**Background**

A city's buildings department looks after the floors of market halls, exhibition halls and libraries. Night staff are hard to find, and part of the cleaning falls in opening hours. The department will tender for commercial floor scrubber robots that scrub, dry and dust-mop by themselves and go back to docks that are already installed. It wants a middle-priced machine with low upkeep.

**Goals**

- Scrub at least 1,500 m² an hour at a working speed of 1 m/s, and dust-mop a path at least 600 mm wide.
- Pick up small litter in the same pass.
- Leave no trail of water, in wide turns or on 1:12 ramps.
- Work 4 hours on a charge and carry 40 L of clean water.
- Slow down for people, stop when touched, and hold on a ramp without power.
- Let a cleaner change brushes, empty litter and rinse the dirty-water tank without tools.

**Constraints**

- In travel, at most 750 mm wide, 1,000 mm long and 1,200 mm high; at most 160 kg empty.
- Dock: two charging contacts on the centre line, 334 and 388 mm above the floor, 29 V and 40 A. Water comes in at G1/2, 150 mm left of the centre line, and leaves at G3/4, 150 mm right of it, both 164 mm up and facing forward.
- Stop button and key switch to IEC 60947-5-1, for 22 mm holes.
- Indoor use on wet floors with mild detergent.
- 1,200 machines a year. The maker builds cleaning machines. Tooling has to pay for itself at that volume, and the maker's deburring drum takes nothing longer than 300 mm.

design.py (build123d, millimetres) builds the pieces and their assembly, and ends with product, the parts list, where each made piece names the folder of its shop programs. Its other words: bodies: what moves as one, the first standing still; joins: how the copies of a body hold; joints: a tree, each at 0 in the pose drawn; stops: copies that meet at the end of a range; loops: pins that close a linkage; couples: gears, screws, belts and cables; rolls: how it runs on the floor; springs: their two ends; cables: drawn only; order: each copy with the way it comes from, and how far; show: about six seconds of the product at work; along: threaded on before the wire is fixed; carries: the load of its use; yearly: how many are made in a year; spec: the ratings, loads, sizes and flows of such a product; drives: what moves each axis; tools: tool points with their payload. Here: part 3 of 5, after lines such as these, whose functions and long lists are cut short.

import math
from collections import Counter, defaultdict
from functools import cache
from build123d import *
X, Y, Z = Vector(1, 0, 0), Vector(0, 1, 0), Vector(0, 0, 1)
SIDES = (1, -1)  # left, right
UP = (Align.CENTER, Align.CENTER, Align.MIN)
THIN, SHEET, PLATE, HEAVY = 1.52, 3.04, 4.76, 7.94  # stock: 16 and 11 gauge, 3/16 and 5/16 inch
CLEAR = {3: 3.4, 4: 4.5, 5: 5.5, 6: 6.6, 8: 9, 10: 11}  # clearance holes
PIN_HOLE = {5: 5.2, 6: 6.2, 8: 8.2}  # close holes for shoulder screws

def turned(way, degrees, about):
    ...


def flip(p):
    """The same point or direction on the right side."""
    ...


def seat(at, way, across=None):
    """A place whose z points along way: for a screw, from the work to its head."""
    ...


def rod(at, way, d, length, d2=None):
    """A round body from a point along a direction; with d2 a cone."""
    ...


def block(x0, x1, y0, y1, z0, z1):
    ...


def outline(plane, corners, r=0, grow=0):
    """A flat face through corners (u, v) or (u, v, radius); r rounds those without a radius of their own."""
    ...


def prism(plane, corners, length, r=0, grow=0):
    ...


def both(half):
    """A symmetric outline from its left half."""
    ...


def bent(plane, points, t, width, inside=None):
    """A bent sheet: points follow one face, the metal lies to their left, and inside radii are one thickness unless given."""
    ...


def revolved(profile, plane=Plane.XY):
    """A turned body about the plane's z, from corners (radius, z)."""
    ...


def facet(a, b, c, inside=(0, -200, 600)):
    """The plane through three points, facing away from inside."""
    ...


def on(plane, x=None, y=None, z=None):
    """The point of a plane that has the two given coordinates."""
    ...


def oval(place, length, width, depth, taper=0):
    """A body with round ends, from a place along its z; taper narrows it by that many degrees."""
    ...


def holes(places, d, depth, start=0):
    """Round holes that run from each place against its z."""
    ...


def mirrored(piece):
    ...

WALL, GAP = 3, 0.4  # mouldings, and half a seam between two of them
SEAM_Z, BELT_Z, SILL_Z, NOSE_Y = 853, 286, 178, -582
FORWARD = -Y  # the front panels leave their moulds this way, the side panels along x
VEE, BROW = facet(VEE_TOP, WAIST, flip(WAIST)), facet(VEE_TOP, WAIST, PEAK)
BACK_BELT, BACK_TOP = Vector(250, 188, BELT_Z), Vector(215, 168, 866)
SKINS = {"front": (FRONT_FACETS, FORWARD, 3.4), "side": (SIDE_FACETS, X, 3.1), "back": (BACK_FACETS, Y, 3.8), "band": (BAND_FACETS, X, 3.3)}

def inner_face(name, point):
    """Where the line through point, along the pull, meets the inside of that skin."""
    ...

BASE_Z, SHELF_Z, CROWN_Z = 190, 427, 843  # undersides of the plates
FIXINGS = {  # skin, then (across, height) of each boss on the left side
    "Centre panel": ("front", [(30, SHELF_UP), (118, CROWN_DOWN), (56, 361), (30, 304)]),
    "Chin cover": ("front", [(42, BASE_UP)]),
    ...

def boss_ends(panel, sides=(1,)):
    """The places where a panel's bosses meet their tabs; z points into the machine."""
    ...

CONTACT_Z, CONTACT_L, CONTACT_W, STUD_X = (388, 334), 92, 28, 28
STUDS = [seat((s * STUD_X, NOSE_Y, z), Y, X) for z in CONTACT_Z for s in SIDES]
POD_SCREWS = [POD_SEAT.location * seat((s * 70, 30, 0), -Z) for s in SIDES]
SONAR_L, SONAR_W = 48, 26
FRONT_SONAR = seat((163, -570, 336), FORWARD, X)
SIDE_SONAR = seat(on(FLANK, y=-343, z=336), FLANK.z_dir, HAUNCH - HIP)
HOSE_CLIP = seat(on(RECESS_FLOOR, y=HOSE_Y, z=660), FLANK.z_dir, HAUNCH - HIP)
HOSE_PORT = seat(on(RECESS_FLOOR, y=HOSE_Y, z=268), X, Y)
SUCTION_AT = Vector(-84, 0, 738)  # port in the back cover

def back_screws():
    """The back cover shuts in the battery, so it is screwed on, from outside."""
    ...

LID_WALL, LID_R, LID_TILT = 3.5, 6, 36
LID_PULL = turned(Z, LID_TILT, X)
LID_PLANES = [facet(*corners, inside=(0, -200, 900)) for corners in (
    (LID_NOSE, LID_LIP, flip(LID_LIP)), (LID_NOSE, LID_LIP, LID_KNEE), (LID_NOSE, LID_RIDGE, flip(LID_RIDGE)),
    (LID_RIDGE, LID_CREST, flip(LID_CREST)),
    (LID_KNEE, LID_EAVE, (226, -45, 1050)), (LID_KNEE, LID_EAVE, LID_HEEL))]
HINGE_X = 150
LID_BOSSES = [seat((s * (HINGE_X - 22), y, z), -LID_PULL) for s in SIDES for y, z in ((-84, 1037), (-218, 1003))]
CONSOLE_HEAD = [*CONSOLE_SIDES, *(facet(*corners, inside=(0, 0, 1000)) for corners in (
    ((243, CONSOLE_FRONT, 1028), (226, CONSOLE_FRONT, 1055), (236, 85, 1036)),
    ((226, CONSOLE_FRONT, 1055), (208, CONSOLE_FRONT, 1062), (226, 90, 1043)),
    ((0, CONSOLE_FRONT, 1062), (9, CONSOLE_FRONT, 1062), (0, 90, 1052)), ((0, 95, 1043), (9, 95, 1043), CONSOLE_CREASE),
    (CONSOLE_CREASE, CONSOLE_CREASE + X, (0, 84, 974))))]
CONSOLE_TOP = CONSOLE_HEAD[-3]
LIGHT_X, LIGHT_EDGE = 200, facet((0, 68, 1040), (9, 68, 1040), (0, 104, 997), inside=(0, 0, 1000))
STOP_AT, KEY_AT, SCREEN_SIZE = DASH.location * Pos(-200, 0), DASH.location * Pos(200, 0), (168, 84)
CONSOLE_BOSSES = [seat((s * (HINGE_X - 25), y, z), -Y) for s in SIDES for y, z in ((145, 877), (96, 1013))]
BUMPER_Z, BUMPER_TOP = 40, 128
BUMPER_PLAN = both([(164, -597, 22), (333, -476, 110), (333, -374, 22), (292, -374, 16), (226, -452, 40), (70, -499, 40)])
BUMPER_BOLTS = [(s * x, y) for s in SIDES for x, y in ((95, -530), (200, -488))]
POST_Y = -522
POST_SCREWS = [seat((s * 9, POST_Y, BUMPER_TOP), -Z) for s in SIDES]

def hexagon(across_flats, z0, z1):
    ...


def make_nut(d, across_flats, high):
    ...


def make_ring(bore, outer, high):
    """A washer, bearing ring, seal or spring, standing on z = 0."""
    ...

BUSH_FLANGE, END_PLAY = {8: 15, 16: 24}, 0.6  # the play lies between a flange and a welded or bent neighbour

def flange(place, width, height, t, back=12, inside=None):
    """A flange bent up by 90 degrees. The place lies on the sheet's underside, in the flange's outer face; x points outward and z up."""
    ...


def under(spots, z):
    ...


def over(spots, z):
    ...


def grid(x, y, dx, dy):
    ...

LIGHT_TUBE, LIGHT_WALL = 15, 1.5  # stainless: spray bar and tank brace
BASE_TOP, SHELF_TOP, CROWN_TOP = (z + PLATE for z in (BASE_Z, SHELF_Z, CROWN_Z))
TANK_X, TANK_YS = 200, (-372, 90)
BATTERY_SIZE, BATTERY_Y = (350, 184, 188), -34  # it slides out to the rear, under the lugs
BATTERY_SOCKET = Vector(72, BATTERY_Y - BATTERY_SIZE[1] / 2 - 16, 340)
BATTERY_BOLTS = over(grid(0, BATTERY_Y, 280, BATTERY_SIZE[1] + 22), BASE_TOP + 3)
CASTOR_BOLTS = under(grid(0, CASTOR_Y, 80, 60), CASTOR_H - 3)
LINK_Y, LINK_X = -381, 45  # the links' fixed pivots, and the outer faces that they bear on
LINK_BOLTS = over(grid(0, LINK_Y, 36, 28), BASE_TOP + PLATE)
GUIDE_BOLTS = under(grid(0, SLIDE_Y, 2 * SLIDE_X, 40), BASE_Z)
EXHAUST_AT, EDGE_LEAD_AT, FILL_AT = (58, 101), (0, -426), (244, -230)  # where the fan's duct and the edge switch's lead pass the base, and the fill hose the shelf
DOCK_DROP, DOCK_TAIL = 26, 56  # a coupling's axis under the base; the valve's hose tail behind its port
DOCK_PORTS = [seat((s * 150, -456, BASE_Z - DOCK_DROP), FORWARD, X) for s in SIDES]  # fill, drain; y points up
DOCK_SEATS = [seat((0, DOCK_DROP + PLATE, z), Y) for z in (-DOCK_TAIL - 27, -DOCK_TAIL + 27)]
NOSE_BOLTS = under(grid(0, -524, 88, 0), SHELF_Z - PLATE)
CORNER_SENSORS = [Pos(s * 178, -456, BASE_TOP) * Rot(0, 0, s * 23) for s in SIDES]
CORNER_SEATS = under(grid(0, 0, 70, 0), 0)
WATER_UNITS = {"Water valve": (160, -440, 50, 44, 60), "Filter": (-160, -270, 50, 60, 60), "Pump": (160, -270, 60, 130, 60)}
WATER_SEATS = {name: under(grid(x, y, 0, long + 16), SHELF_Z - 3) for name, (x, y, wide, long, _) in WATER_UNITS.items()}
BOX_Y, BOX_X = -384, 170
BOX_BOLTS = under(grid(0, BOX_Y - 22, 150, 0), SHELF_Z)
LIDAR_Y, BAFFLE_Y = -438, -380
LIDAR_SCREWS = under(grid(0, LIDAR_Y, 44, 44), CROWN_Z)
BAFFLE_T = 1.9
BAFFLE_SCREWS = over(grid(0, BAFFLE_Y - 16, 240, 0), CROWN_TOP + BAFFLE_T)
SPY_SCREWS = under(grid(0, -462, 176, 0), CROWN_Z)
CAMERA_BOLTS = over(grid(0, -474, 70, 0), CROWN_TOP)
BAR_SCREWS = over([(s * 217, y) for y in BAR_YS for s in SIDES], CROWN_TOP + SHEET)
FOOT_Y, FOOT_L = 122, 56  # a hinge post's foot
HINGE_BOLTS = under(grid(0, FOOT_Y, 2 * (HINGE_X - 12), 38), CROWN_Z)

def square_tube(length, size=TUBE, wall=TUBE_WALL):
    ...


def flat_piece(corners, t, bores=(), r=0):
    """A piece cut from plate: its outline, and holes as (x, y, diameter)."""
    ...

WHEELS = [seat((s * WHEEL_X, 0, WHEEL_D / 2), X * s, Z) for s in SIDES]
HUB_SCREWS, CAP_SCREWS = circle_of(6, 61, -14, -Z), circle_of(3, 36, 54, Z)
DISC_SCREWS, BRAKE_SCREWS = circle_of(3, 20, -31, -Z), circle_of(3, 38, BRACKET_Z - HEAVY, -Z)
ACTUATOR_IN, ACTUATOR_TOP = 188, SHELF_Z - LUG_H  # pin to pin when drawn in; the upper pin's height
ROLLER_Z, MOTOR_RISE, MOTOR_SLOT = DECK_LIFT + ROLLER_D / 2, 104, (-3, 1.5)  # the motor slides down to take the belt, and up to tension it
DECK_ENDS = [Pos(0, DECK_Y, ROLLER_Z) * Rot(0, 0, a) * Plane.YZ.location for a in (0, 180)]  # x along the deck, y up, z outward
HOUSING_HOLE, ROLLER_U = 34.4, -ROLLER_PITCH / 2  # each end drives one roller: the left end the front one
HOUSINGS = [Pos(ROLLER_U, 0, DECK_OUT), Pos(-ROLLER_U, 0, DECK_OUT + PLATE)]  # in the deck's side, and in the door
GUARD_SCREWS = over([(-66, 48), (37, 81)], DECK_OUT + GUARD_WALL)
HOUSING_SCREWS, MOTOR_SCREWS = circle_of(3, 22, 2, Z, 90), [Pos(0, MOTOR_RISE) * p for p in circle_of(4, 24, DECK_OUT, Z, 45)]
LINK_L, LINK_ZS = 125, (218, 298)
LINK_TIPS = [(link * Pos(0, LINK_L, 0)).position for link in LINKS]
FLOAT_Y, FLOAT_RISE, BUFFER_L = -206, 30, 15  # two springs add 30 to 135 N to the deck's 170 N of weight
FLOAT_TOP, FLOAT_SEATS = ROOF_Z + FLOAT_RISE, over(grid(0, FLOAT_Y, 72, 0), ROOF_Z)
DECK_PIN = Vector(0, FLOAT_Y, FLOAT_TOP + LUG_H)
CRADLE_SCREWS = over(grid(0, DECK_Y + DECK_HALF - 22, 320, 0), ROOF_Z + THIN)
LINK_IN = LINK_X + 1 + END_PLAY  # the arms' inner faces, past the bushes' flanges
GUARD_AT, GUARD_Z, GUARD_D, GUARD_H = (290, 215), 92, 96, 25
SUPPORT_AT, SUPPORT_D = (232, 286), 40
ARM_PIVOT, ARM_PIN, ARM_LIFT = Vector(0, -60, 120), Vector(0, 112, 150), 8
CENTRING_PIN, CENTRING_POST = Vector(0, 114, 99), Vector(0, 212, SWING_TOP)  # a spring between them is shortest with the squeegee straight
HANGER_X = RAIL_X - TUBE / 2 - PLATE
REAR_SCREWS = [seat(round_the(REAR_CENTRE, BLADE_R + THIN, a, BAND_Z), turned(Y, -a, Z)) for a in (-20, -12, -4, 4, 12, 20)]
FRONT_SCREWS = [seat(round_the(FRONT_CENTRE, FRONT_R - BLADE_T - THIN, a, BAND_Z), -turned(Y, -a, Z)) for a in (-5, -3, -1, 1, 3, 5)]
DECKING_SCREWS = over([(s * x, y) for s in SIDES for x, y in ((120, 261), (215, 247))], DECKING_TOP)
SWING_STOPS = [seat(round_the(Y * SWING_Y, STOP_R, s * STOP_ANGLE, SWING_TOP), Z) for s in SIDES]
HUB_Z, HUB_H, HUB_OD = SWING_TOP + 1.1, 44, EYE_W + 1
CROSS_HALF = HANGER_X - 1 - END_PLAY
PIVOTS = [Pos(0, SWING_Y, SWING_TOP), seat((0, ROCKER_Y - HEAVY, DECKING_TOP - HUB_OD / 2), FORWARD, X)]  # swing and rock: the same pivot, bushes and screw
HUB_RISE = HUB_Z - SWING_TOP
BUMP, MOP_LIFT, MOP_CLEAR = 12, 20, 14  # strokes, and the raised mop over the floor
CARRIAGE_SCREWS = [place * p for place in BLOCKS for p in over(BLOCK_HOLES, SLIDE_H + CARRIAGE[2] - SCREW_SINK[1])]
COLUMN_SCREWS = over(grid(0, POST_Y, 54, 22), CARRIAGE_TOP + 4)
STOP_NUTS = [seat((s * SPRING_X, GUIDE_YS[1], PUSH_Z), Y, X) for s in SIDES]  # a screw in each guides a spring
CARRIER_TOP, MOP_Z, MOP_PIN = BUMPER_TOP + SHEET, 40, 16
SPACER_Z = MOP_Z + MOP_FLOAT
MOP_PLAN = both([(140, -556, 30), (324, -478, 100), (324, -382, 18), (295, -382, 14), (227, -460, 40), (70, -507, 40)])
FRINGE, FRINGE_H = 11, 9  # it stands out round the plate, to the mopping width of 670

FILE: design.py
def make_mop_plate():
    return flat_piece(MOP_PLAN, SHEET, [(x, y, CLEAR[8]) for x, y in BUMPER_BOLTS])


def make_mop():
    with BuildPart() as mop:  # its fringe is a plain pad
        extrude(outline(Plane.XY.offset(MOP_CLEAR), MOP_PLAN), MOP_Z - SHEET - MOP_CLEAR)
        extrude(outline(Plane.XY.offset(MOP_CLEAR), MOP_PLAN, grow=FRINGE), FRINGE_H)
        add([rod((x, y, 0), Z, 15, MOP_Z) for x, y in BUMPER_BOLTS], mode=Mode.SUBTRACT)
    return mop.part


STRIP_Z, RIBBON_Z, RIBBON_T = (BUMPER_Z - 3, BUMPER_Z + 9), (BUMPER_Z + 1, BUMPER_Z + 7), 1.2
RIBBON_LEAD = Vector(46, BUMPER_PLAN[5][1] + 3, STRIP_Z[1] + 8)  # where the lead leaves the ribbon's end cap, behind the bumper
CASTOR_RELIEF = 60  # a gap in the bead behind the post, where the castor's wheel swings past the pushed bumper


def make_edge_strip():
    """A rubber bead under and round the bumper's rim."""
    with BuildPart() as strip:
        extrude(outline(Plane.XY.offset(STRIP_Z[0]), BUMPER_PLAN, grow=4), STRIP_Z[1] - STRIP_Z[0])
        fillet(strip.edges().group_by(Axis.Z)[0], 3.5)
        chamfer(strip.edges().group_by(Axis.Z)[-1], 1.5)
        extrude(outline(Plane.XY.offset(STRIP_Z[0]), BUMPER_PLAN, grow=-3), 20, mode=Mode.SUBTRACT)
        extrude(outline(Plane.XY.offset(BUMPER_Z), BUMPER_PLAN), 20, mode=Mode.SUBTRACT)
        extrude(outline(Plane.XY.offset(RIBBON_Z[0]), BUMPER_PLAN, grow=RIBBON_T), 20, mode=Mode.SUBTRACT)
        add(block(-CASTOR_RELIEF / 2, CASTOR_RELIEF / 2, BUMPER_PLAN[5][1], 0, 0, BUMPER_TOP), mode=Mode.SUBTRACT)
    return strip.part


def make_edge_switch():
    """A contact ribbon between bead and bumper, which feels what the wings touch sideways."""
    with BuildPart() as ribbon:
        extrude(outline(Plane.XY.offset(RIBBON_Z[0]), BUMPER_PLAN, grow=RIBBON_T), RIBBON_Z[1] - RIBBON_Z[0])
        extrude(outline(Plane.XY.offset(RIBBON_Z[0]), BUMPER_PLAN), 20, mode=Mode.SUBTRACT)
        add(block(-40, 40, POST_Y, 0, 0, BUMPER_TOP), mode=Mode.SUBTRACT)
        add([Pos(RIBBON_LEAD.X, RIBBON_LEAD.Y - 3) * block(-4, 4, 0, thick, low, RIBBON_LEAD.Z) for thick, low in ((RIBBON_T, RIBBON_Z[1]), (6, STRIP_Z[1]))])
    return ribbon.part


# ---------------------------------------------------------------- tanks and water

TANK_WALL, TANK_R, TANK_TOP = 7, 12, 952
# The recovery tank's floor falls in steps, which stiffen it against the vacuum, to a gutter that has the outlets; the clean tank's top carries it
DIRTY_FRONT, GUTTER_Z, STEP_H, STEP_YS = -283, 602, 36, (14, -90, -190)
STAIRS = [(y, GUTTER_Z + STEP_H * (k + up)) for k, y in enumerate(STEP_YS) for up in (0, 1)]
CLEAN_SHAPE = [(TANK_YS[0], SHELF_TOP), (TANK_YS[1], SHELF_TOP), (TANK_YS[1], GUTTER_Z), *((y - 1, z) for y, z in STAIRS),
    (DIRTY_FRONT - 1, STAIRS[-1][1]), (DIRTY_FRONT - 1, CROWN_TOP), (TANK_YS[0], CROWN_TOP)]
DIRTY_SHAPE = [(DIRTY_FRONT, STAIRS[-1][1]), *STAIRS[::-1], (TANK_YS[1], GUTTER_Z), (TANK_YS[1], CROWN_TOP), (15, CROWN_TOP), (15, TANK_TOP),
    (DIRTY_FRONT, TANK_TOP)]
RIB_W, RIB_DEPTH, RIB_TOP, RIBS = 52, 22, 916, ((-45, 670), (-150, 706))  # in each side of the recovery tank: y and lower end
SUMP = (182, -142, 70, SHELF_Z - 13)
FILLER = seat((0, -316, CROWN_TOP), Z)
HATCH_Y, HATCH, HATCH_R, HATCH_T = -200, (270, 120), 20, 10
WELL_FLANGE, CAGE_FLANGE = 6, 3  # hatch and fan are drawn down on the well nuts' flanges, which squeezes both foam gaskets by a third
GASKET_T, FAN_GASKET_T = 1.5 * WELL_FLANGE, 1.5 * (WELL_FLANGE - CAGE_FLANGE)
HATCH_KNOBS = over(grid(0, HATCH_Y, HATCH[0] + 56, 0), TANK_TOP + WELL_FLANGE + HATCH_T)
FAN_AT, FAN_PCD, FAN_OUTLET = Vector(0, -54, TANK_TOP), 128, Vector(30, 54, 22)
FAN_MOUNTS = [Pos(FAN_AT + turned(X * FAN_PCD / 2, a, Z)) for a in (0, 135, 225)]
BRACE_Y, BRACE_L = -120, 370
BRACE_SCREWS = over([(x, BRACE_Y) for x in (-170, -50, 50, 170)], TANK_TOP + WELL_FLANGE + LIGHT_TUBE)
WELL_NUTS = over([(p.position.X, p.position.Y) for p in HATCH_KNOBS + FAN_MOUNTS + BRACE_SCREWS], TANK_TOP)
CLEAN_PORTS = [seat((-150, -100, SUMP[3]), -Z, X), seat((TANK_X, FILL_AT[1], 630), X, -Y)]  # from the sump's floor to the filter, from the fill valve
DIRTY_PORTS = [seat((s * 160, TANK_YS[1], GUTTER_Z + 34), Y, X) for s in SIDES]  # to the drain hose, to the drain valve
SUCTION_PORT = seat(SUCTION_AT + Y * TANK_YS[1], Y, X)
LEVEL_PORTS = [seat((-60, TANK_YS[1], SHELF_TOP + 30), Y, X), seat((TANK_X, -312, 800), X, Y), seat((-112, 15, 900), Y, X)]  # clean tank empty, clean tank full, recovery tank full
# Each port is a threaded boss that is spin-welded to the outside of the wall, whatever its thickness
PORT_WALL, PORT_FLANGE, PORT_THREAD, PORT_PITCH = 3, 2, 8, 1.5
PORT_BOSSES = {"Small boss": (16, CLEAN_PORTS + LEVEL_PORTS), "Drain boss": (28, DIRTY_PORTS), "Suction boss": (42, [SUCTION_PORT])}
CLEAN_BORES = [(FILLER, 40), *((p, 16 + 2 * PORT_WALL) for p in CLEAN_PORTS + LEVEL_PORTS[:2])]
DIRTY_BORES = [(Pos(FAN_AT), 42), *((p, 9) for p in WELL_NUTS),
    *((p, d + 2 * PORT_WALL) for d, ports in ((16, LEVEL_PORTS[2:]), (28, DIRTY_PORTS), (42, [SUCTION_PORT])) for p in ports)]


@cache
def tank_body(shape, wall=0):
    with BuildPart() as body:
        add(prism(Plane.YZ.offset(wall - TANK_X), shape, 2 * (TANK_X - wall), TANK_R + 2, -wall))
        fillet(body.faces().filter_by(Axis.X).edges(), TANK_R - wall)
    return body.part


@cache
def clean_body(wall=0):
    """The sump sits in the shelf's opening."""
    with BuildPart() as body:
        add(prism(Plane.XY.offset(SUMP[3] + wall), both([(SUMP[0], SUMP[1]), (SUMP[0], SUMP[2])]), 30, TANK_R + 2, -wall))
        fillet(body.edges().group_by(Axis.Z)[0], TANK_R - wall)
        add(tank_body(tuple(CLEAN_SHAPE), wall))
        floor = next(face for face in body.faces().filter_by(Axis.Z) if face.inner_wires())
        fillet(floor.inner_wires()[0].edges(), 3 + wall)
    return body.part


@cache
def dirty_body(wall=0):
    with BuildPart() as body:
        add(tank_body(tuple(DIRTY_SHAPE), wall))
        for s in SIDES:
            for y, low in RIBS:
                rib = oval(seat((s * TANK_X, y, (low + RIB_TOP) / 2), -X * s, Z), RIB_TOP - low + 2 * wall, RIB_W + 2 * wall, RIB_DEPTH + wall, 15)
                add(rib.fillet(6 + wall, rib.edges().group_by(Axis.X)[0 if s > 0 else -1]), mode=Mode.SUBTRACT)
        fillet([edge for face in body.faces().filter_by(Axis.X) for wire in face.inner_wires() for edge in wire.edges()], TANK_R - 2 - wall)
    return body.part


def make_clean_tank():
    with BuildPart() as tank:
        add(clean_body() - clean_body(TANK_WALL))
        add([hole for p, d in CLEAN_BORES for hole in holes([p], d, 9, -1)], mode=Mode.SUBTRACT)
    return tank.part


def make_recovery_tank():
    with BuildPart() as tank:
        add(dirty_body() - dirty_body(TANK_WALL))
        add(prism(Plane.XY.offset(TANK_TOP - 8), both([(HATCH[0] / 2, HATCH_Y - HATCH[1] / 2), (HATCH[0] / 2, HATCH_Y + HATCH[1] / 2)]), 10, HATCH_R),
            mode=Mode.SUBTRACT)
        add([hole for p, d in DIRTY_BORES for hole in holes([p], d, 9, -1)], mode=Mode.SUBTRACT)
    return tank.part


def make_tank_brace():
    """It holds up the tank's top behind the hatch, so that the gasket's seat stays flat under vacuum."""
    with BuildPart() as brace:
        add(seat((-BRACE_L / 2, BRACE_Y, TANK_TOP + WELL_FLANGE + LIGHT_TUBE / 2), X, Y) * square_tube(BRACE_L, LIGHT_TUBE, LIGHT_WALL))
        add(holes(BRACE_SCREWS, CLEAR[6], LIGHT_TUBE), mode=Mode.SUBTRACT)
    return brace.part


def make_tank_bar():
    return flat_piece(both([(228, -12), (228, 12)]), SHEET, [(p.position.X, 0, CLEAR[4]) for p in BAR_SCREWS[:2]], 4)


def make_well_nut():
    """A sealed rubber nut, M5, that swells behind the tank's wall."""
    with BuildPart() as nut:
        add(revolved([(0, -20), (4.5, -20), (4.5, -12), (6, -9), (6, -TANK_WALL), (4.5, -TANK_WALL), (4.5, 0), (7, 0), (7, WELL_FLANGE),
            (2.5, WELL_FLANGE), (2.5, -18), (0, -18)]))
    return nut.part


def hatch_outline(wider, longer):
    return both([(HATCH[0] / 2 + wider, -HATCH[1] / 2 - longer), (HATCH[0] / 2 + wider, HATCH[1] / 2 + longer)])


BASKET_DEPTH, BASKET_WALL, BASKET_NOTCH, PIPE_L = 200, 1.8, 48, 264


def basket_body(wall=0):
    mouth = outline(Plane.XY.offset(BASKET_WALL), hatch_outline(-2, -2), HATCH_R, -wall)
    return Solid.extrude_taper(-mouth, -Z * (BASKET_DEPTH - wall), 1)


def basket_notch():
    return prism(Plane.XZ, [(SUCTION_AT.X + u, v) for u, v in both([(22, -BASKET_NOTCH), (25, 5)])], -HATCH[1])


def make_strainer_basket():
    """It hangs in the hatch by two ears; the inlet pipe throws the water in through the notch in its back."""
    with BuildPart() as basket:
        add([basket_body(), prism(Plane.XY, hatch_outline(8, -30), BASKET_WALL, 4)])
        add(basket_body(BASKET_WALL), mode=Mode.SUBTRACT)
        add(basket_notch(), mode=Mode.SUBTRACT)
        with Locations((0, 0, -BASKET_DEPTH)), GridLocations(9, 44, 25, 2):
            Box(3, 36, 10, mode=Mode.SUBTRACT)
    return basket.part


def make_hatch_gasket():
    with BuildPart() as gasket:
        extrude(outline(Plane.XY, hatch_outline(20, 10), 26), GASKET_T)
        extrude(outline(Plane.XY, hatch_outline(10, 0), HATCH_R), GASKET_T, mode=Mode.SUBTRACT)
    return gasket.part


def make_fan_gasket():
    with BuildPart() as gasket:
        Cylinder(28, FAN_GASKET_T, align=UP)
        Hole(18)
    return gasket.part


def make_hatch():
    """Clear, so that the water's level shows."""
    return flat_piece(hatch_outline(42, 10), HATCH_T, [(p.position.X, 0, 6) for p in HATCH_KNOBS], 26)


@cache
def make_port_boss(d):
    r, low = d / 2, PORT_FLANGE - PORT_THREAD
    with BuildPart() as boss:
        add(revolved([(r, low), (r + PORT_WALL, low), (r + PORT_WALL, 0), (r + 2 * PORT_WALL, 0), (r + 2 * PORT_WALL, PORT_FLANGE), (r, PORT_FLANGE)]))
    return boss.part


def in_boss(ports):
    """The places of the fittings that screw into those ports."""
    return [port * Pos(0, 0, PORT_FLANGE) for port in ports]


def snap_bead(r):
    """Corners of a bead that snaps in under a tank's wall; its ramp takes up the scatter of the wall's thickness."""
    return [(r, -TANK_WALL), (r + 0.6, -TANK_WALL - 1.5), (r, -TANK_WALL - 4)]


def make_filler_cap():
    with BuildPart() as cap:
        add(revolved([(0, 14), (25, 14, 3), (25, 0), (20, 0), *snap_bead(20), (19, -14), (18, -14), (18, 11), (0, 11)]))
    return cap.part

ELBOWS = {"Clean elbow": (16, 19, in_boss(CLEAN_PORTS)), "Drain elbow": (28, 42, in_boss(DIRTY_PORTS)),
    "Suction elbow": (42, 130, in_boss([SUCTION_PORT]))}  # diameter, reach, places
SUCTION_FITTING, LEVEL_SWITCHES = ELBOWS["Suction elbow"][2][0], in_boss(LEVEL_PORTS)


def pipe_bend(d, wall, start, corner, way, run):
    """A pipe along z from start, which turns at corner with a radius of d and runs on along way."""
    heading, way = Z * math.copysign(1, corner - start), way.normalized()
    reach = d * math.tan(math.radians(heading.get_angle(way) / 2))
    first, second = Z * corner - heading * reach, Z * corner + way * reach
    with BuildPart() as pipe:
        with BuildSketch(Plane.XY.offset(start)):
            Circle(d / 2)
            Circle(d / 2 - wall, mode=Mode.SUBTRACT)
        sweep(path=Wire([Edge.make_line(Z * start, first), Edge.make_tangent_arc(first, heading, second),
            Edge.make_line(second, Z * corner + way * run)]))
    return pipe.part


@cache
def make_elbow(d, reach):
    """A screw-in swivel elbow with a hose tail; it comes out along z and turns down, along the place's y."""
    with BuildPart() as elbow:
        add([pipe_bend(d, 2.5, -PORT_THREAD, reach, Y, 2 * d), hexagon(d + 6, 0, 2.8) - rod((0, 0, 0), Z, d - 1, 3)])
    return elbow.part


def make_suction_socket():
    """It passes the tank's wall, with a spigot for the elbow outside and a socket for the inlet pipe inside."""
    with BuildPart() as fitting:
        add(revolved([(16.5, -4), (18.5, -4), (18.5, -14), (21, -14), (21, 0), (26, 0), (26, 3), (18.52, 3), (18.52, 42), (17.5, 44), (16.5, 44)]))
    return fitting.part


def make_suction_elbow():
    """It pulls off with the hose, through the back cover."""
    return pipe_bend(42, 2.5, 3, ELBOWS["Suction elbow"][1], Y, 84)


def make_inlet_pipe():
    """It rises over the highest water, so that none runs back when the fan stops."""
    return pipe_bend(36.9, 2, -4, -32, -Y - Z, PIPE_L)


def make_level_switch():
    with BuildPart() as switch:
        add([rod((0, 0, 0), -Z, 16, 70), hexagon(22, 0, 8)])
    return switch.part


def make_float_cage():
    """A ball float in a mesh cage; it shuts the fan's inlet when the tank is full."""
    with BuildPart() as cage:
        add(revolved([(18, CAGE_FLANGE), (28, CAGE_FLANGE), (28, 0), (21, 0), *snap_bead(21), (21, -110), (0, -110), (0, -108), (18, -108)]))
        add([block(-25, 25, -5, 5, -100, -20), block(-5, 5, -25, 25, -100, -20)], mode=Mode.SUBTRACT)
    return cage.part


def make_fan():
    with BuildPart() as fan:
        add(revolved([(16, 0), (55, 0), (55, 40, 6), (36, 40), (36, 80, 5), (0, 80), (0, 18), (16, 18)]))
        add([rod(p.position - FAN_AT, Z, 22, 3) for p in FAN_MOUNTS])
        add(rod(FAN_OUTLET, -Y, 30, FAN_OUTLET.Y))  # exhaust; a hose leads it out under the machine
        add(rod(FAN_OUTLET, -Y, 26, 20), mode=Mode.SUBTRACT)
        add([rod(p.position - FAN_AT, Z, CLEAR[5], 4) for p in FAN_MOUNTS], mode=Mode.SUBTRACT)
    return fan.part


def water_unit(name, body):
    """A unit that hangs under the shelf by a flange, with a hose tail at each side."""
    x, y, wide, long, drop = WATER_UNITS[name]
    with BuildPart() as unit:
        add([block(x - 14, x + 14, y - long / 2 - 15, y + long / 2 + 15, SHELF_Z - 3, SHELF_Z),
            block(x - 12, x + 12, y - long / 2 + 4, y + long / 2 - 4, SHELF_Z - 30, SHELF_Z)])
        add([Pos(x, y, SHELF_Z) * body, rod((x - wide / 2 - 10, y, SHELF_Z - drop), X, 11, wide + 20)])
        add(holes(WATER_SEATS[name], CLEAR[4], 4), mode=Mode.SUBTRACT)
    return unit.part


def make_pump():
    return water_unit("Pump", rod((0, -62, -58), Y, 60, 124))


def make_filter():
    return water_unit("Filter", rod((0, 0, -26), -Z, 48, 100))


def make_water_valve():
    return water_unit("Water valve", block(-18, 18, -18, 18, -76, -26))


DOCK_VALVES = {"Fill": (20.955, 1.814, 14), "Drain": (26.441, 1.814, 26)}  # G1/2 and G3/4: thread and pitch; the hose tail


def make_dock_valve(name):
    """It hangs under the base; its threaded port points forward, and its hose tail up through the plate."""
    thread, _, tail = DOCK_VALVES[name]
    with BuildPart() as valve:
        add([rod((0, 0, 0), Z, thread, 14), block(-20, 20, -22, DOCK_DROP, -DOCK_TAIL - 35, 0), rod((0, 0, -DOCK_TAIL), Y, tail, DOCK_DROP + 30)])
        add([rod((0, 0, 14), -Z, tail - 5, DOCK_TAIL + 25), rod((0, 0, -DOCK_TAIL), Y, tail - 6, 60), *holes(DOCK_SEATS, 4, 12, PLATE)],
            mode=Mode.SUBTRACT)
    return valve.part


def make_coupling(name):
    """Its funnel leads the dock's spout in from 8 off."""
    r = DOCK_VALVES[name][0] / 2
    with BuildPart() as coupling:
        add([hexagon(round(2 * r + 10), 0, 10), revolved([(0, 10), (r + 3, 10), (r + 3, 26), (r + 9, 42), (0, 42)])])
        add(revolved([(0, 0), (r, 0), (r, 16), (r - 1, 16), (r - 1, 24), (r + 7, 42), (0, 42)]), mode=Mode.SUBTRACT)
    return coupling.part


HOSE_OUT, HOSE_D, HOSE_RIB, HOSE_BORE = 27, 28, 10, 18  # the hose's middle over the recess's floor
HOSE_AXIS, HOSE_UP, TAP_SEAT, TAP_NECK = Plane((0, 0, HOSE_OUT), z_dir=Y), Plane(HOSE_CLIP).y_dir, 44, 66


def make_drain_hose():
    """It stands in the recess; the place's y runs up along the hose from the clip."""
    foot = HOSE_CLIP.inverse() * HOSE_PORT
    low, r = foot.position.Y, HOSE_D / 2
    ribs = [c for z in range(round(low) + 22, -56, HOSE_RIB) for c in ((r - 2.5, z), (r, z + 2), (r, z + 5), (r - 2.5, z + 7))]
    cuff = [(r - 2.5, -46), (r + 1, -46), (r + 1, -24), (11, -22), (11, TAP_SEAT), (0, TAP_SEAT)]
    with BuildPart() as hose:
        add(revolved([(0, low - 15), (r, low - 15, 6), (r, low + 18), (r - 2.5, low + 20), *ribs, *cuff], HOSE_AXIS))
        add(foot * rod((0, 0, -22), Z, 26, HOSE_OUT + 22))
        add([HOSE_AXIS * rod((0, 0, low - 11), Z, HOSE_BORE, TAP_SEAT - low + 11), foot * rod((0, 0, -22), Z, HOSE_BORE - 2, HOSE_OUT + 22)],
            mode=Mode.SUBTRACT)
    return hose.part


def make_drain_tap():
    """The hose's end lies under the level of a full tank, so it is a tap: it is carried to the sink shut, and opened there by its head."""
    with BuildPart() as tap:
        add(revolved([(11.05, 30), (17, 34), (17, 58), (24, 60), (24, TAP_NECK), (HOSE_BORE / 2, TAP_NECK), (HOSE_BORE / 2, TAP_SEAT),
            (11.05, TAP_SEAT)], HOSE_AXIS))
    return tap.part


def make_tap_head():
    with BuildPart() as head:
        add(revolved([(8, TAP_NECK + 0.1), (22, TAP_NECK + 0.1), (22, 69), (24, 70), (24, 74), (23, 75), (23, 106, 14), (10, 110), (10, 116), (8, 116)],
            HOSE_AXIS))
    return head.part


def make_hose_clip():
    with BuildPart() as clip:
        add([rod((0, -6, HOSE_OUT), Y, 25, 12), block(-7, 7, -6, 6, 0, HOSE_OUT - 10)])
        add([rod((0, -7, HOSE_OUT), Y, 22, 14), block(-10.4, 10.4, -7, 7, HOSE_OUT, 50), rod((0, 0, 0), Z, 5, 13)], mode=Mode.SUBTRACT)
    return clip.part


# ---------------------------------------------------------------- lid hinges

LID_PIVOT, LID_OPEN = Vector(0, 14, 1030), 75


def about_pivot(r, degrees):
    return (LID_PIVOT.Y + r * math.cos(math.radians(degrees)), LID_PIVOT.Z + r * math.sin(math.radians(degrees)))


LEG, STAY_FOOT, STAY_X = 240, (58, 903), HINGE_X - 12.7
STAY_HEAD = about_pivot(28, 265)  # the stay's lever is 14 with the lid shut, so that it stays shut, and 26 with it open
LID_STOP = about_pivot(24, LEG - LID_OPEN - math.degrees(math.asin((9 + 4.25) / 24)))  # the arm's leg meets this screw's head
ARM_X = HINGE_X - 1 - END_PLAY - SHEET


def make_left_hinge_post():
    low, high, toe, heel = CONSOLE_BOSSES[0].position, CONSOLE_BOSSES[1].position, FOOT_Y - FOOT_L / 2, FOOT_Y + FOOT_L / 2
    edge = [
        (toe, CROWN_TOP + 8), (heel, CROWN_TOP + 8), (heel, CROWN_TOP + 12), (low.Y - 8, CROWN_TOP + 12), (low.Y - 8, low.Z + 11), (124, low.Z + 14),
        (70, 972), (high.Y - 8, high.Z - 11), (high.Y - 8, high.Z + 11),
        (60, 1048), (-14, 1057, 4), (-14, 1042, 4), (-1, 1016, 10), (24, 1010, 8), (42, 888, 10), (toe, 870),
    ]
    with BuildPart() as post:
        add(prism(Plane.YZ.offset(HINGE_X), edge, SHEET))
        add(flange(seat((HINGE_X + SHEET, FOOT_Y, CROWN_TOP), -X, -Z), FOOT_L, 26, SHEET))
        add([flange(seat((HINGE_X + SHEET, p.Y, p.Z), -X, Y), 22, 37, SHEET) for p in (low, high)])
        add([rod((HINGE_X, y, z), X, PIN_HOLE[d], SHEET) for (y, z), d in (((LID_PIVOT.Y, LID_PIVOT.Z), 6), (STAY_FOOT, 5), (LID_STOP, 5))],
            mode=Mode.SUBTRACT)
        add(holes(HINGE_BOLTS, CLEAR[5], 9) + holes(CONSOLE_BOSSES, 4.8, 8, -5), mode=Mode.SUBTRACT)
    return post.part


def make_right_hinge_post():
    return mirrored(make_left_hinge_post())


def make_left_hinge_arm():
    """A gooseneck that swings round the rear housing's front edge, and runs on under the lid to a second boss."""
    tabs, along = [p.position for p in LID_BOSSES[:2]], turned(LID_PULL, 90, X)
    root = lambda k, v, back=8: tuple(tabs[k] - LID_PULL * back + along * v)[1:]
    leg = lambda r, side: tuple(Vector(0, *about_pivot(r, LEG)) + turned(Y, LEG + 90, X) * side)[1:]
    edge = [
        (*leg(-10, 11), 8), (*leg(-10, -9), 8), leg(60, -9), about_pivot(62, 212), about_pivot(66, 192), root(0, -12), root(0, 20), root(1, -12),
        root(1, 12), (*root(1, 12, 20), 4),
        (*root(0, 20, 32), 20), (*about_pivot(94, 218), 10), (*leg(76, 13), 10), (*leg(26, 21), 10),
    ]
    with BuildPart() as arm:
        add(prism(Plane.YZ.offset(ARM_X), edge, SHEET))
        add([flange(seat((ARM_X + SHEET, tab.Y, tab.Z), -X, LID_PULL), 24, 30, SHEET) for tab in tabs])
        add([rod((ARM_X, y, z), X, d, SHEET) for (y, z), d in (((LID_PIVOT.Y, LID_PIVOT.Z), 10), (STAY_HEAD, PIN_HOLE[5]))]
            + holes(LID_BOSSES, 4.8, 8, -5), mode=Mode.SUBTRACT)
    return arm.part


def make_right_hinge_arm():
    return mirrored(make_left_hinge_arm())


STAY_WAY = (Vector(0, *STAY_HEAD) - Vector(0, *STAY_FOOT)).normalized()
STAY_ENDS = [seat((STAY_X, *end), STAY_WAY, X) for end in (STAY_FOOT, STAY_HEAD)]


def make_stay_rod():
    with BuildPart() as stay:
        add([rod((-3, 0, 0), X, 12, 6), rod((0, 0, 4), Z, 6, 76)])
        add(rod((-4, 0, 0), X, 6.1, 8), mode=Mode.SUBTRACT)
    return stay.part


def make_stay_tube():
    with BuildPart() as stay:
        add([rod((-3, 0, 0), X, 12, 6), rod((0, 0, -4), -Z, 6, 14), rod((0, 0, -16), -Z, 15, 70)])
        add([rod((-4, 0, 0), X, 6.1, 8), rod((0, 0, -22), -Z, 6, 70)], mode=Mode.SUBTRACT)
    return stay.part


# ---------------------------------------------------------------- sensors, lights and contacts

CONTACT_BEVEL = 1.2
CONTACT_SEATS = [seat((0, NOSE_Y, z), FORWARD, X) for z in CONTACT_Z]


def contact(window):
    with BuildPart() as plate:
        with BuildSketch():
            SlotOverall(CONTACT_L, CONTACT_W)
            if window:
                Circle(window / 2, mode=Mode.SUBTRACT)
        extrude(amount=PLATE)
        chamfer(plate.faces().sort_by(Axis.Z)[-1].outer_wire().edges(), CONTACT_BEVEL)
    return plate.part


def make_upper_contact():
    return contact(12.2)


def make_lower_contact():
    return contact(0)


TERMINAL_Z, TERMINAL_BARREL = SKINS["front"][2] + 5.7, Vector(11, 0, 12)  # past washer and first nut


def make_ring_terminal():
    with BuildPart() as terminal:
        add([make_ring(5.3, 10, 1), block(4, TERMINAL_BARREL.X, -3, 3, 0, 1), rod((TERMINAL_BARREL.X, 0, 0), Z, 7, TERMINAL_BARREL.Z)])
    return terminal.part


def make_dock_sensor():
    with BuildPart() as sensor:
        add(revolved([(0, 3), (3, 3), (4, PLATE - 0.5), (6, PLATE - 0.5), (6, -3.4), (9, -3.4), (9, -16), (0, -16)]))
    return sensor.part


def make_sonar():
    """Twin ultrasonic elements in a bezel, which snaps into its hole."""
    with BuildPart() as sonar:
        add([oval(Location(), SONAR_L + 5, SONAR_W + 5, 2.5, 20), oval(Rot(180, 0, 0), SONAR_L, SONAR_W - 2, 18)])
        add([prism(Plane.YZ.offset(-6), [(s * 11, -3.6), (s * (SONAR_W / 2 + 0.7), -3.6), (s * 11, -10)], 12) for s in SIDES])
        add([Pos(s * 11, 0, 1.9) * make_ring(15, 19, 1) for s in SIDES], mode=Mode.SUBTRACT)
    return sonar.part


@cache
def make_led_strip(length):
    with BuildPart() as strip:
        Box(length, 6, 1.6, align=(Align.MIN, Align.CENTER, Align.MIN))
    return strip.part


def led_place(lens, slot):
    """On the inside of the panel, over the slot."""
    return Plane(lens.from_local_coords((slot[0], slot[2], 0)) - FORWARD * SKINS["front"][2] - lens.z_dir * 1.6, x_dir=lens.x_dir, z_dir=lens.z_dir)


REAR_LEDS = Plane(on(CONSOLE_HEAD[-2], x=LIGHT_X + 5, z=1028) - CONSOLE_HEAD[-2].z_dir * (WALL + 1.6), x_dir=X, z_dir=CONSOLE_HEAD[-2].z_dir)
CAMERA, CAMERA_T, BRACKET_W = (78, 20, 16), 1.9, 84
CAMERAS = [seat((0, -519, 815), turned(FORWARD, -8, X), X), seat((0, -526, 768), turned(FORWARD, 45, X), X)]  # backs of the two depth cameras
CAMERA_SEATS = under(grid(0, 0, 44, 0), -CAMERA_T)


def make_camera():
    with BuildPart() as camera:
        add(oval(Location(), *CAMERA))
        add([rod((x, 0, CAMERA[2] - 0.6), Z, d, 1) for x, d in ((-28, 9), (-10, 11), (24, 9))] + holes(CAMERA_SEATS, 3, 6, CAMERA_T),
            mode=Mode.SUBTRACT)
    return camera.part


def make_camera_bracket():
    upper, lower = (Plane(c) for c in CAMERAS)
    step = CROWN_Z - 13
    corners = (on(upper, x=0, z=step), upper.from_local_coords((0, -15)), lower.from_local_coords((0, 13)), lower.from_local_coords((0, -11)))
    points = [(-464, CROWN_Z), (-492, CROWN_Z), (-500, step), *((c.Y, c.Z) for c in corners)]
    with BuildPart() as bracket:
        add(bent(Plane.YZ.offset(-BRACKET_W / 2), points, CAMERA_T, BRACKET_W))
        add(holes([c * p for c in CAMERAS for p in CAMERA_SEATS], CLEAR[3], 3) + holes(CAMERAS, 8, 3) + holes(CAMERA_BOLTS, CLEAR[4], 8),
            mode=Mode.SUBTRACT)
    return bracket.part


def make_lidar():
    with BuildPart() as lidar:
        add(prism(Plane.XY.offset(CROWN_TOP), both([(30, LIDAR_Y - 30), (30, LIDAR_Y + 30)]), 18, 6))
        add(revolved([(0, 18), (27, 18), (24, 48), (27, 48), (27, 54, 2), (0, 54)], Plane((0, LIDAR_Y, CROWN_TOP))))
        add(holes(LIDAR_SCREWS, 4, 10, PLATE), mode=Mode.SUBTRACT)
    return lidar.part


def make_slot_camera():
    with BuildPart() as camera:
        add([block(-8, 8, -8, 8, 0, 44), revolved([(0, 0), (10, 0), (10, 14), (7, 16), (5, 16), (4, 18), (0, 19)], Plane((0, 0, 36), z_dir=-Y))])
        add(rod((0, 0, 0), Z, 4, 10), mode=Mode.SUBTRACT)
    return camera.part


MAGNET_H, STRIKE_T = 6, 1.5  # the lid's catch: 16 N at the nose lift it off.
CATCH_PLANE = LID_PLANES[2].offset(-LID_WALL - STRIKE_T - 0.2 - MAGNET_H)
CATCH = seat(on(CATCH_PLANE, x=0, y=BAFFLE_Y - 18), CATCH_PLANE.z_dir, X)


def make_baffle():
    """The black wall behind the lidar; a tongue on it carries the lid's magnet."""
    tongue = [(BAFFLE_Y, CROWN_TOP + 60), *(tuple(on(CATCH_PLANE, x=0, y=y))[1:] for y in (BAFFLE_Y, BAFFLE_Y - 30))]
    with BuildPart() as baffle:
        add(flange(seat((0, BAFFLE_Y, CROWN_TOP), Z, Y), 440, 66, BAFFLE_T, 24))
        add(bent(Plane.YZ.offset(-20), tongue, BAFFLE_T, 40))
        add(holes(BAFFLE_SCREWS + [CATCH], CLEAR[4], 4), mode=Mode.SUBTRACT)
    return baffle.part


def make_lid_magnet():
    with BuildPart() as magnet:
        add([rod((0, 0, 0), Z, 20, MAGNET_H), rod((0, 0, 0), -Z, 4, 8)])
    return magnet.part


def make_strike():
    with BuildPart() as strike:
        Cylinder(13, STRIKE_T, align=UP)
    return strike.part


SILL_T = 5


def make_slot_sill():
    """The black floor of the lidar's slot, between crown and centre panel."""
    return flat_piece(both([(140, -504), (140, -479)]), SILL_T, r=2)


def make_corner_sensor():
    with BuildPart() as sensor:
        add(prism(Plane.XY, both([(72, -18), (72, 18)]), 78, 6))
        add(oval(seat((0, -17, 46), -Y, X), 110, 34, 2), mode=Mode.SUBTRACT)
        add(holes(CORNER_SEATS, 4, 10), mode=Mode.SUBTRACT)
    return sensor.part


# ---------------------------------------------------------------- controls, battery and electronics box


def make_screen():
    wide, high = SCREEN_SIZE
    with BuildPart() as screen:
        add([prism(Plane.XY, both([(wide / 2 + 8, -high / 2 - 8), (wide / 2 + 8, high / 2 + 8)]), 2.5, 5),
            block(3 - wide / 2, wide / 2 - 3, 16 - high / 2, high / 2 - 4, -12, 0)])
    return screen.part


def panel_control(profile):
    with BuildPart() as control:
        add(revolved([*profile, (14.5, 0), (11, 0), (11, -42), (0, -42)]))
    return control.part


def make_stop_button():
    return panel_control([(0, 30), (20, 28, 4), (20, 18), (11, 15), (11, 8), (14.5, 8)])


def make_key_switch():
    return panel_control([(0, 16), (9, 16), (10, 8), (14.5, 8)])


def make_control_nut():
    return make_nut(22, 28, 6)


BACK_FACE = facet(BACK_TOP, BACK_BELT, flip(BACK_BELT))
SPEAKER = seat(inner_face("back", Vector(-116, 0, 595)), -BACK_FACE.z_dir)


def make_speaker():
    with BuildPart() as speaker:
        add(revolved([(28, 0), (33, 0), (33, 3), (16, 16), (16, 26), (0, 26), (0, 12), (10, 12)]))
    return speaker.part


ANTENNA_SIZE = (80, 20, 1)
ANTENNA = seat(on(CONSOLE_TOP.offset(-WALL), x=-60, y=45), -CONSOLE_TOP.z_dir, X)  # under the console's plastic top, clear of the metal box


def make_antenna():
    with BuildPart() as antenna:
        Box(*ANTENNA_SIZE, align=UP)
    return antenna.part


def make_battery():
    wide, long, high = BATTERY_SIZE
    with BuildPart() as battery:
        with Locations((0, BATTERY_Y, BASE_TOP)):
            Box(wide, long, high, align=UP)
            fillet(battery.edges().filter_by(Axis.Z), 8)
            Box(wide - 40, long + 38, 3, align=UP)
        add(holes(BATTERY_BOLTS, CLEAR[6], 3), mode=Mode.SUBTRACT)
        add(Pos(BATTERY_SOCKET) * block(-30, 30, 0, 20, -12, 12))
    return battery.part


BOX_T, BOX_H, BOX_DEPTH, BOX_WING, BOX_BEND = PLATE, 352, 92, 66, 7.5  # the thick back spreads the modules' heat
BOX_FACE = Plane((0, BOX_Y - BOX_T, SHELF_TOP), x_dir=X, z_dir=FORWARD)  # x to the left, y up, z forward
MODULES = {  # middle on the box's back wall, and size
    "Computer": (-85, 275, 140, 110, 48), "Wheel driver": (-85, 160, 140, 90, 36), "Converter": (-127, 70, 60, 70, 32),
    "Contactor": (-62, 70, 60, 70, 40), "Fuse box": (33, 46, 120, 40, 36), "Branch fuse box": (33, 94, 120, 40, 36),
    "Dock relay": (127, 70, 60, 70, 36), "Safety relay": (80, 302, 140, 60, 44),
}
SOCKETS = {  # one keyed socket for each lead, in rows from the lower right corner; None is a screw's place
    "Computer": ("supply", "right corner", "left corner", "dock", "wheel CAN", "board CAN", "speaker",
        "screen", "right camera", "left camera", "upper camera", "lower camera", "lidar", "safety", "sonar 1", "sonar 2", "sonar 3", "sonar 4", "antenna"),
    "Wheel driver": ("right motor", "right brake", "left motor", "left brake", "CAN", "safety", "supply", "return"),
    "Converter": ("12 V", "start", "supply"), "Contactor": ("coil", "in", "out"),
    "Fuse box": ("converter", "contactor", "safety", "minus", "plus", "charging", None, "charging return", "motor return"),
    "Branch fuse box": ("supply", "wheels", "fan", "board", "wheel return", "return"),
    "Dock relay": ("minus", "plus", "battery", "coil", "return"),
    "Safety relay": ("wheels", "contactor", "converter", "supply", "edge", "dock", "left bumper", "computer", "lidar", "key", "stop", "right bumper"),
}
MODULE_FOOT = 5
MODULE_SEATS = {name: [BOX_FACE.location * p for p in over(grid(x, y + 6, wide - 20, 0), MODULE_FOOT)]
    for name, (x, y, wide, high, deep) in MODULES.items()}
BOARD_SIZE, BOARD_T, BOARD_RISE = (150, 140), 1.6, 10
BOARD_AT = BOX_FACE.location * Pos(80, 195, BOARD_RISE)
BOARD_HOLES = grid(0, 0, BOARD_SIZE[0] - 12, BOARD_SIZE[1] - 12)
PLUGS = {  # the board's sockets
    "inlet": (0, -55.8), "brush 1": (-45, -57), "brush 2": (27, -57), "deck lift": (66, -11), "squeegee lift": (66, 10), "mop lift": (66, 31),
    "deck position": (24, -2), "squeegee position": (24, 18), "pump": (44, 60), "CAN": (-68, 19), "clean empty": (-68, 33), "dirty full": (-68, 43),
    "water valve": (-43, 62), "fill valve": (-30, 62), "drain valve": (-17, 62), "fan speed": (9, 62), "clean full": (-30, 36),
    "light 1": (-4, 62), **{f"light {k + 2}": (13 * k - 17, 36) for k in range(5)},
}
BOX_SCREWS = [seat((s * (BOX_X + THIN), BOX_Y - BOX_WING + 10, SHELF_TOP + z), X * s) for s in SIDES for z in (70, BOX_H - 40)]


CLINCH_HOLE, CLINCH_SHANK, CLINCH_H = 6.4, 2.2, 2.5


def make_clinch_nut():
    with BuildPart() as nut:
        add(revolved([(2.5, -CLINCH_SHANK), (CLINCH_HOLE / 2 + 0.02, -CLINCH_SHANK), (CLINCH_HOLE / 2 + 0.02, 0), (4.4, 0), (4.4, CLINCH_H),
            (2.5, CLINCH_H)]))
    return nut.part


def make_box_back():
    with BuildPart() as back:
        add(bent(Plane.XY.offset(SHELF_TOP + 16), [(BOX_X, BOX_Y - BOX_WING), (BOX_X, BOX_Y), (-BOX_X, BOX_Y), (-BOX_X, BOX_Y - BOX_WING)], BOX_T,
            BOX_H - 32, BOX_BEND))
        add(flange(seat((0, BOX_Y, SHELF_TOP + BOX_H), FORWARD, Z), 2 * BOX_X - 26, 60, BOX_T, 18, BOX_BEND))  # roof; cables and warm air leave in front of it
        add(flange(seat((0, BOX_Y, SHELF_TOP), FORWARD, -Z), 200, 36, BOX_T, 18, BOX_BEND))
        add(holes(sum(MODULE_SEATS.values(), []), 4, 11) + holes(BOX_BOLTS, CLINCH_HOLE, 10) + holes(BOX_SCREWS, 4, 7), mode=Mode.SUBTRACT)
        add(holes([BOARD_AT * p for p in over(BOARD_HOLES, 0)], 3, 16), mode=Mode.SUBTRACT)
    return back.part


def make_box_cover():
    half, front = BOX_X + THIN, BOX_Y - BOX_DEPTH
    with BuildPart() as cover:
        add(bent(Plane.XY.offset(SHELF_TOP + 40), [(-half, BOX_Y - 40), (-half, front), (half, front), (half, BOX_Y - 40)], THIN, BOX_H - 40))
        add(holes(BOX_SCREWS, CLEAR[4], 3), mode=Mode.SUBTRACT)
    return cover.part


def socket_floor(module, name):
    """The middle of a socket's floor, on the box's back wall."""
    x, y, wide, high, deep = MODULES[module]
    row, k = divmod(SOCKETS[module].index(name), wide // 20)
    return Vector(x - wide / 2 + 10 + 20 * k, y + (9.5 - high / 2, high / 2 - 9.5, 27 - high / 2)[row], deep - 7)


def make_module(name):
    """A bought module with keyed sockets on its face; it is screwed on from the front."""
    x, y, wide, high, deep = MODULES[name]
    with BuildPart() as module:
        add(BOX_FACE.location * block(x - wide / 2, x + wide / 2, y - high / 2, y + high / 2, 0, deep))
        add([BOX_FACE.location * Pos(socket_floor(name, s)) * block(-7, 7, -4.5, 4.5, 0, 7) for s in SOCKETS[name] if s], mode=Mode.SUBTRACT)
        add(holes(MODULE_SEATS[name], CLEAR[4], MODULE_FOOT) + [rod(p.position, FORWARD, 8.5, deep) for p in MODULE_SEATS[name]], mode=Mode.SUBTRACT)
    return module.part


def make_standoff():
    with BuildPart() as standoff:
        add([hexagon(5.5, 0, BOARD_RISE), rod((0, 0, 0), -Z, 3, 4)])
        add(rod((0, 0, BOARD_RISE), -Z, 3, 7), mode=Mode.SUBTRACT)
    return standoff.part


def make_cleaning_board():
    return flat_piece(both([(BOARD_SIZE[0] / 2, -BOARD_SIZE[1] / 2), (BOARD_SIZE[0] / 2, BOARD_SIZE[1] / 2)]), BOARD_T,
        [(x, y, 3.2) for x, y in BOARD_HOLES])


# ---------------------------------------------------------------- places of the small parts


def within(frames, places):
    return [frame * place for frame in frames for place in places]


def lifted(places, z):
    return [place * Pos(0, 0, z) for place in places]


def twin_places(place):
    """A place on the left, and its mirror image on the right."""
    plane = Plane(place)
    return [place, seat(flip(plane.origin), flip(plane.z_dir), flip(plane.x_dir))]


def behind(places, t):
    """The places on the far side of what is t thick."""
    return within(places, under([(0, 0)], -t))


ROLLER_AXES = [end * Pos(ROLLER_U, 0, 0) for end in DECK_ENDS]
MOTOR_AXES = [end * Pos(0, MOTOR_RISE, 0) for end in DECK_ENDS]
GUARDS, SUPPORTS = ([Pos(s * x, y, 0) for s in SIDES] for x, y in (GUARD_AT, SUPPORT_AT))
SONARS = twin_places(FRONT_SONAR) + twin_places(SIDE_SONAR)
PANEL_STUDS = [(panel, end) for panel in FIXINGS if panel != "Back cover" for end in boss_ends(panel, SIDES)]
TERMINALS = lifted(STUDS[::2], TERMINAL_Z)

SCREWS = {  # standard, diameter, length, places; those in tapped holes get medium threadlocker
    "Back cover screw": ("ISO7380", 4, 25, back_screws()),
    "Pod screw": ("TAPPING", 4.2, 16, lifted(POD_SCREWS, SKINS["front"][2] * VEE.z_dir.dot(FORWARD))),
    "Console screw": ("TAPPING", 4.2, 16, lifted(CONSOLE_BOSSES, SHEET)),
    "Lid screw": ("TAPPING", 4.2, 16, lifted(LID_BOSSES, SHEET)),
    "Hose clip screw": ("ISO7380", 5, 14, [HOSE_CLIP * seat((0, 0, -WALL), -Z)]),
    "Hinge bolt": ("ISO4762", 5, 12, HINGE_BOLTS),
    "Lid stop": ("ISO4762", 5, 12, twin_places(seat((HINGE_X, *LID_STOP), -X))),
    "Castor bolt": ("ISO4762", 8, 20, CASTOR_BOLTS),
    "Hub screw": ("ISO4762", 4, 14, within(WHEELS, HUB_SCREWS)),
    "Hub cap screw": ("ISO7380", 4, 10, within(WHEELS, CAP_SCREWS)),
    "Brake disc screw": ("ISO7380", 4, 10, within(WHEELS, DISC_SCREWS)),
    "Brake screw": ("ISO4762", 5, 16, within(WHEELS, BRAKE_SCREWS)),
    "Housing screw": ("ISO7380", 4, 6, within(within(DECK_ENDS, HOUSINGS), HOUSING_SCREWS)),
    "Motor screw": ("ISO7380", 5, 12, within(DECK_ENDS, MOTOR_SCREWS)),
    "Belt guard screw": ("ISO7380", 4, 8, within(DECK_ENDS, GUARD_SCREWS)),
    "Cradle screw": ("ISO7380", 5, 10, CRADLE_SCREWS),
    "Link bracket bolt": ("ISO4762", 6, 16, LINK_BOLTS),
    "Blade screw": ("ISO7380", 5, 12, REAR_SCREWS + FRONT_SCREWS),
    "Beam screw": ("ISO4762", 6, 12, DECKING_SCREWS),
    "Swing stop": ("ISO4762", 8, 8, SWING_STOPS),
    "Pivot screw": ("ISO4762", 8, 12, lifted(PIVOTS, HUB_H + 4.2)),
    "Guide screw": ("ISO4762", 4, 14, GUIDE_BOLTS),
    "Carriage screw": ("ISO4762", 3, 16, CARRIAGE_SCREWS),
    "Spring guide": ("ISO4017", 6, 35, lifted(STOP_NUTS, 5)),
    "Column screw": ("ISO4762", 4, 12, COLUMN_SCREWS),
    "Post screw": ("ISO4762", 6, 16, POST_SCREWS),
    "Carrier screw": ("ISO7380", 6, 16, over(BUMPER_BOLTS, CARRIER_TOP)),
    "Contact bracket screw": ("ISO7380", 5, 10, NOSE_BOLTS),
    "Dock valve screw": ("ISO4762", 4, 12, within(DOCK_PORTS, DOCK_SEATS)),
    "Water unit screw": ("ISO4762", 4, 8, sum(WATER_SEATS.values(), [])),
    "Corner sensor screw": ("ISO4762", 4, 12, within(CORNER_SENSORS, lifted(CORNER_SEATS, PLATE))),
    "Battery bolt": ("ISO4762", 6, 14, BATTERY_BOLTS),
    "Module screw": ("ISO4762", 4, 10, sum(MODULE_SEATS.values(), [])),
    "Board screw": ("ISO4762", 3, 6, within([BOARD_AT], over(BOARD_HOLES, BOARD_T))),
    "Box screw": ("ISO7380", 4, 6, BOX_SCREWS),
    "Box bolt": ("ISO4762", 5, 12, BOX_BOLTS),
    "Camera screw": ("ISO7380", 3, 6, within(CAMERAS, CAMERA_SEATS)),
    "Camera bracket screw": ("ISO7380", 4, 14, CAMERA_BOLTS),
    "Crown screw": ("ISO4762", 4, 12, LIDAR_SCREWS + SPY_SCREWS),
    "Baffle screw": ("ISO7380", 4, 6, BAFFLE_SCREWS),
    "Tank bar screw": ("ISO4762", 4, 8, BAR_SCREWS),
    "Brace screw": ("ISO7380", 5, 35, BRACE_SCREWS),
    "Fan screw": ("ISO4762", 5, 25, lifted(FAN_MOUNTS, WELL_FLANGE + 3)),
}
LINK_PINS = [Vector(0, LINK_Y, z) for z in LINK_ZS] + LINK_TIPS
ACTUATORS = [(Vector(0, DECK_PIN.Y, ACTUATOR_TOP), DECK_PIN), (Vector(0, ARM_PIN.Y, ACTUATOR_TOP), ARM_PIN)]  # upper and lower pin
LUG_ROOTS = [*(Pos(0, top.Y, SHELF_Z) * Rot(180, 0, 0) for top, _ in ACTUATORS), Pos(0, FLOAT_Y, FLOAT_TOP)]
FORK_PIN = 40
PINS = {  # ISO 7379: the shoulder's diameter and length, places
    "Link pin": (8, 10, [seat(p + X * s * LINK_X, X * s) for p in LINK_PINS for s in SIDES]),
    "Fork pin": (8, FORK_PIN, [seat(p - X * FORK_PIN / 2, X) for p in (*sum(ACTUATORS, ()), CENTRING_PIN)]),
    "Arm pin": (8, 10, [seat(ARM_PIVOT + X * s * CROSS_HALF, X * s) for s in SIDES]),
    "Float pin": (8, FLOAT_RISE, FLOAT_SEATS),
    "Mop pin": (8, MOP_PIN, under(BUMPER_BOLTS, SPACER_Z)),
    "Centring post": (8, 30, [seat(CENTRING_POST, Z)]),
    "Hinge pin": (8, 10, [seat(LID_PIVOT + X * s * HINGE_X, -X * s) for s in SIDES]),
    "Stay foot pin": (6, 16, [seat((HINGE_X, *STAY_FOOT), -X)]),
    "Stay head pin": (6, 12, [seat((ARM_X, *STAY_HEAD), -X)]),
}
STAY_PINS = PINS["Stay foot pin"][2] + PINS["Stay head pin"][2]
BUSHES = {  # bore, length under the flange, places
    "Link bush": (8, 4.5, [seat(p + X * s * LINK_IN, -X * s) for p in LINK_PINS for s in SIDES]),
    "Arm bush": (8, 4.5, [seat(ARM_PIVOT + X * s * HANGER_X, -X * s) for s in SIDES]),
    "Swing bush": (16, 16, within(PIVOTS, under([(0, 0)], HUB_RISE) + over([(0, 0)], HUB_RISE + HUB_H))),
    "Hinge bush": (8, 4.5, [seat(LID_PIVOT + X * s * (ARM_X + SHEET), X * s) for s in SIDES]),
}
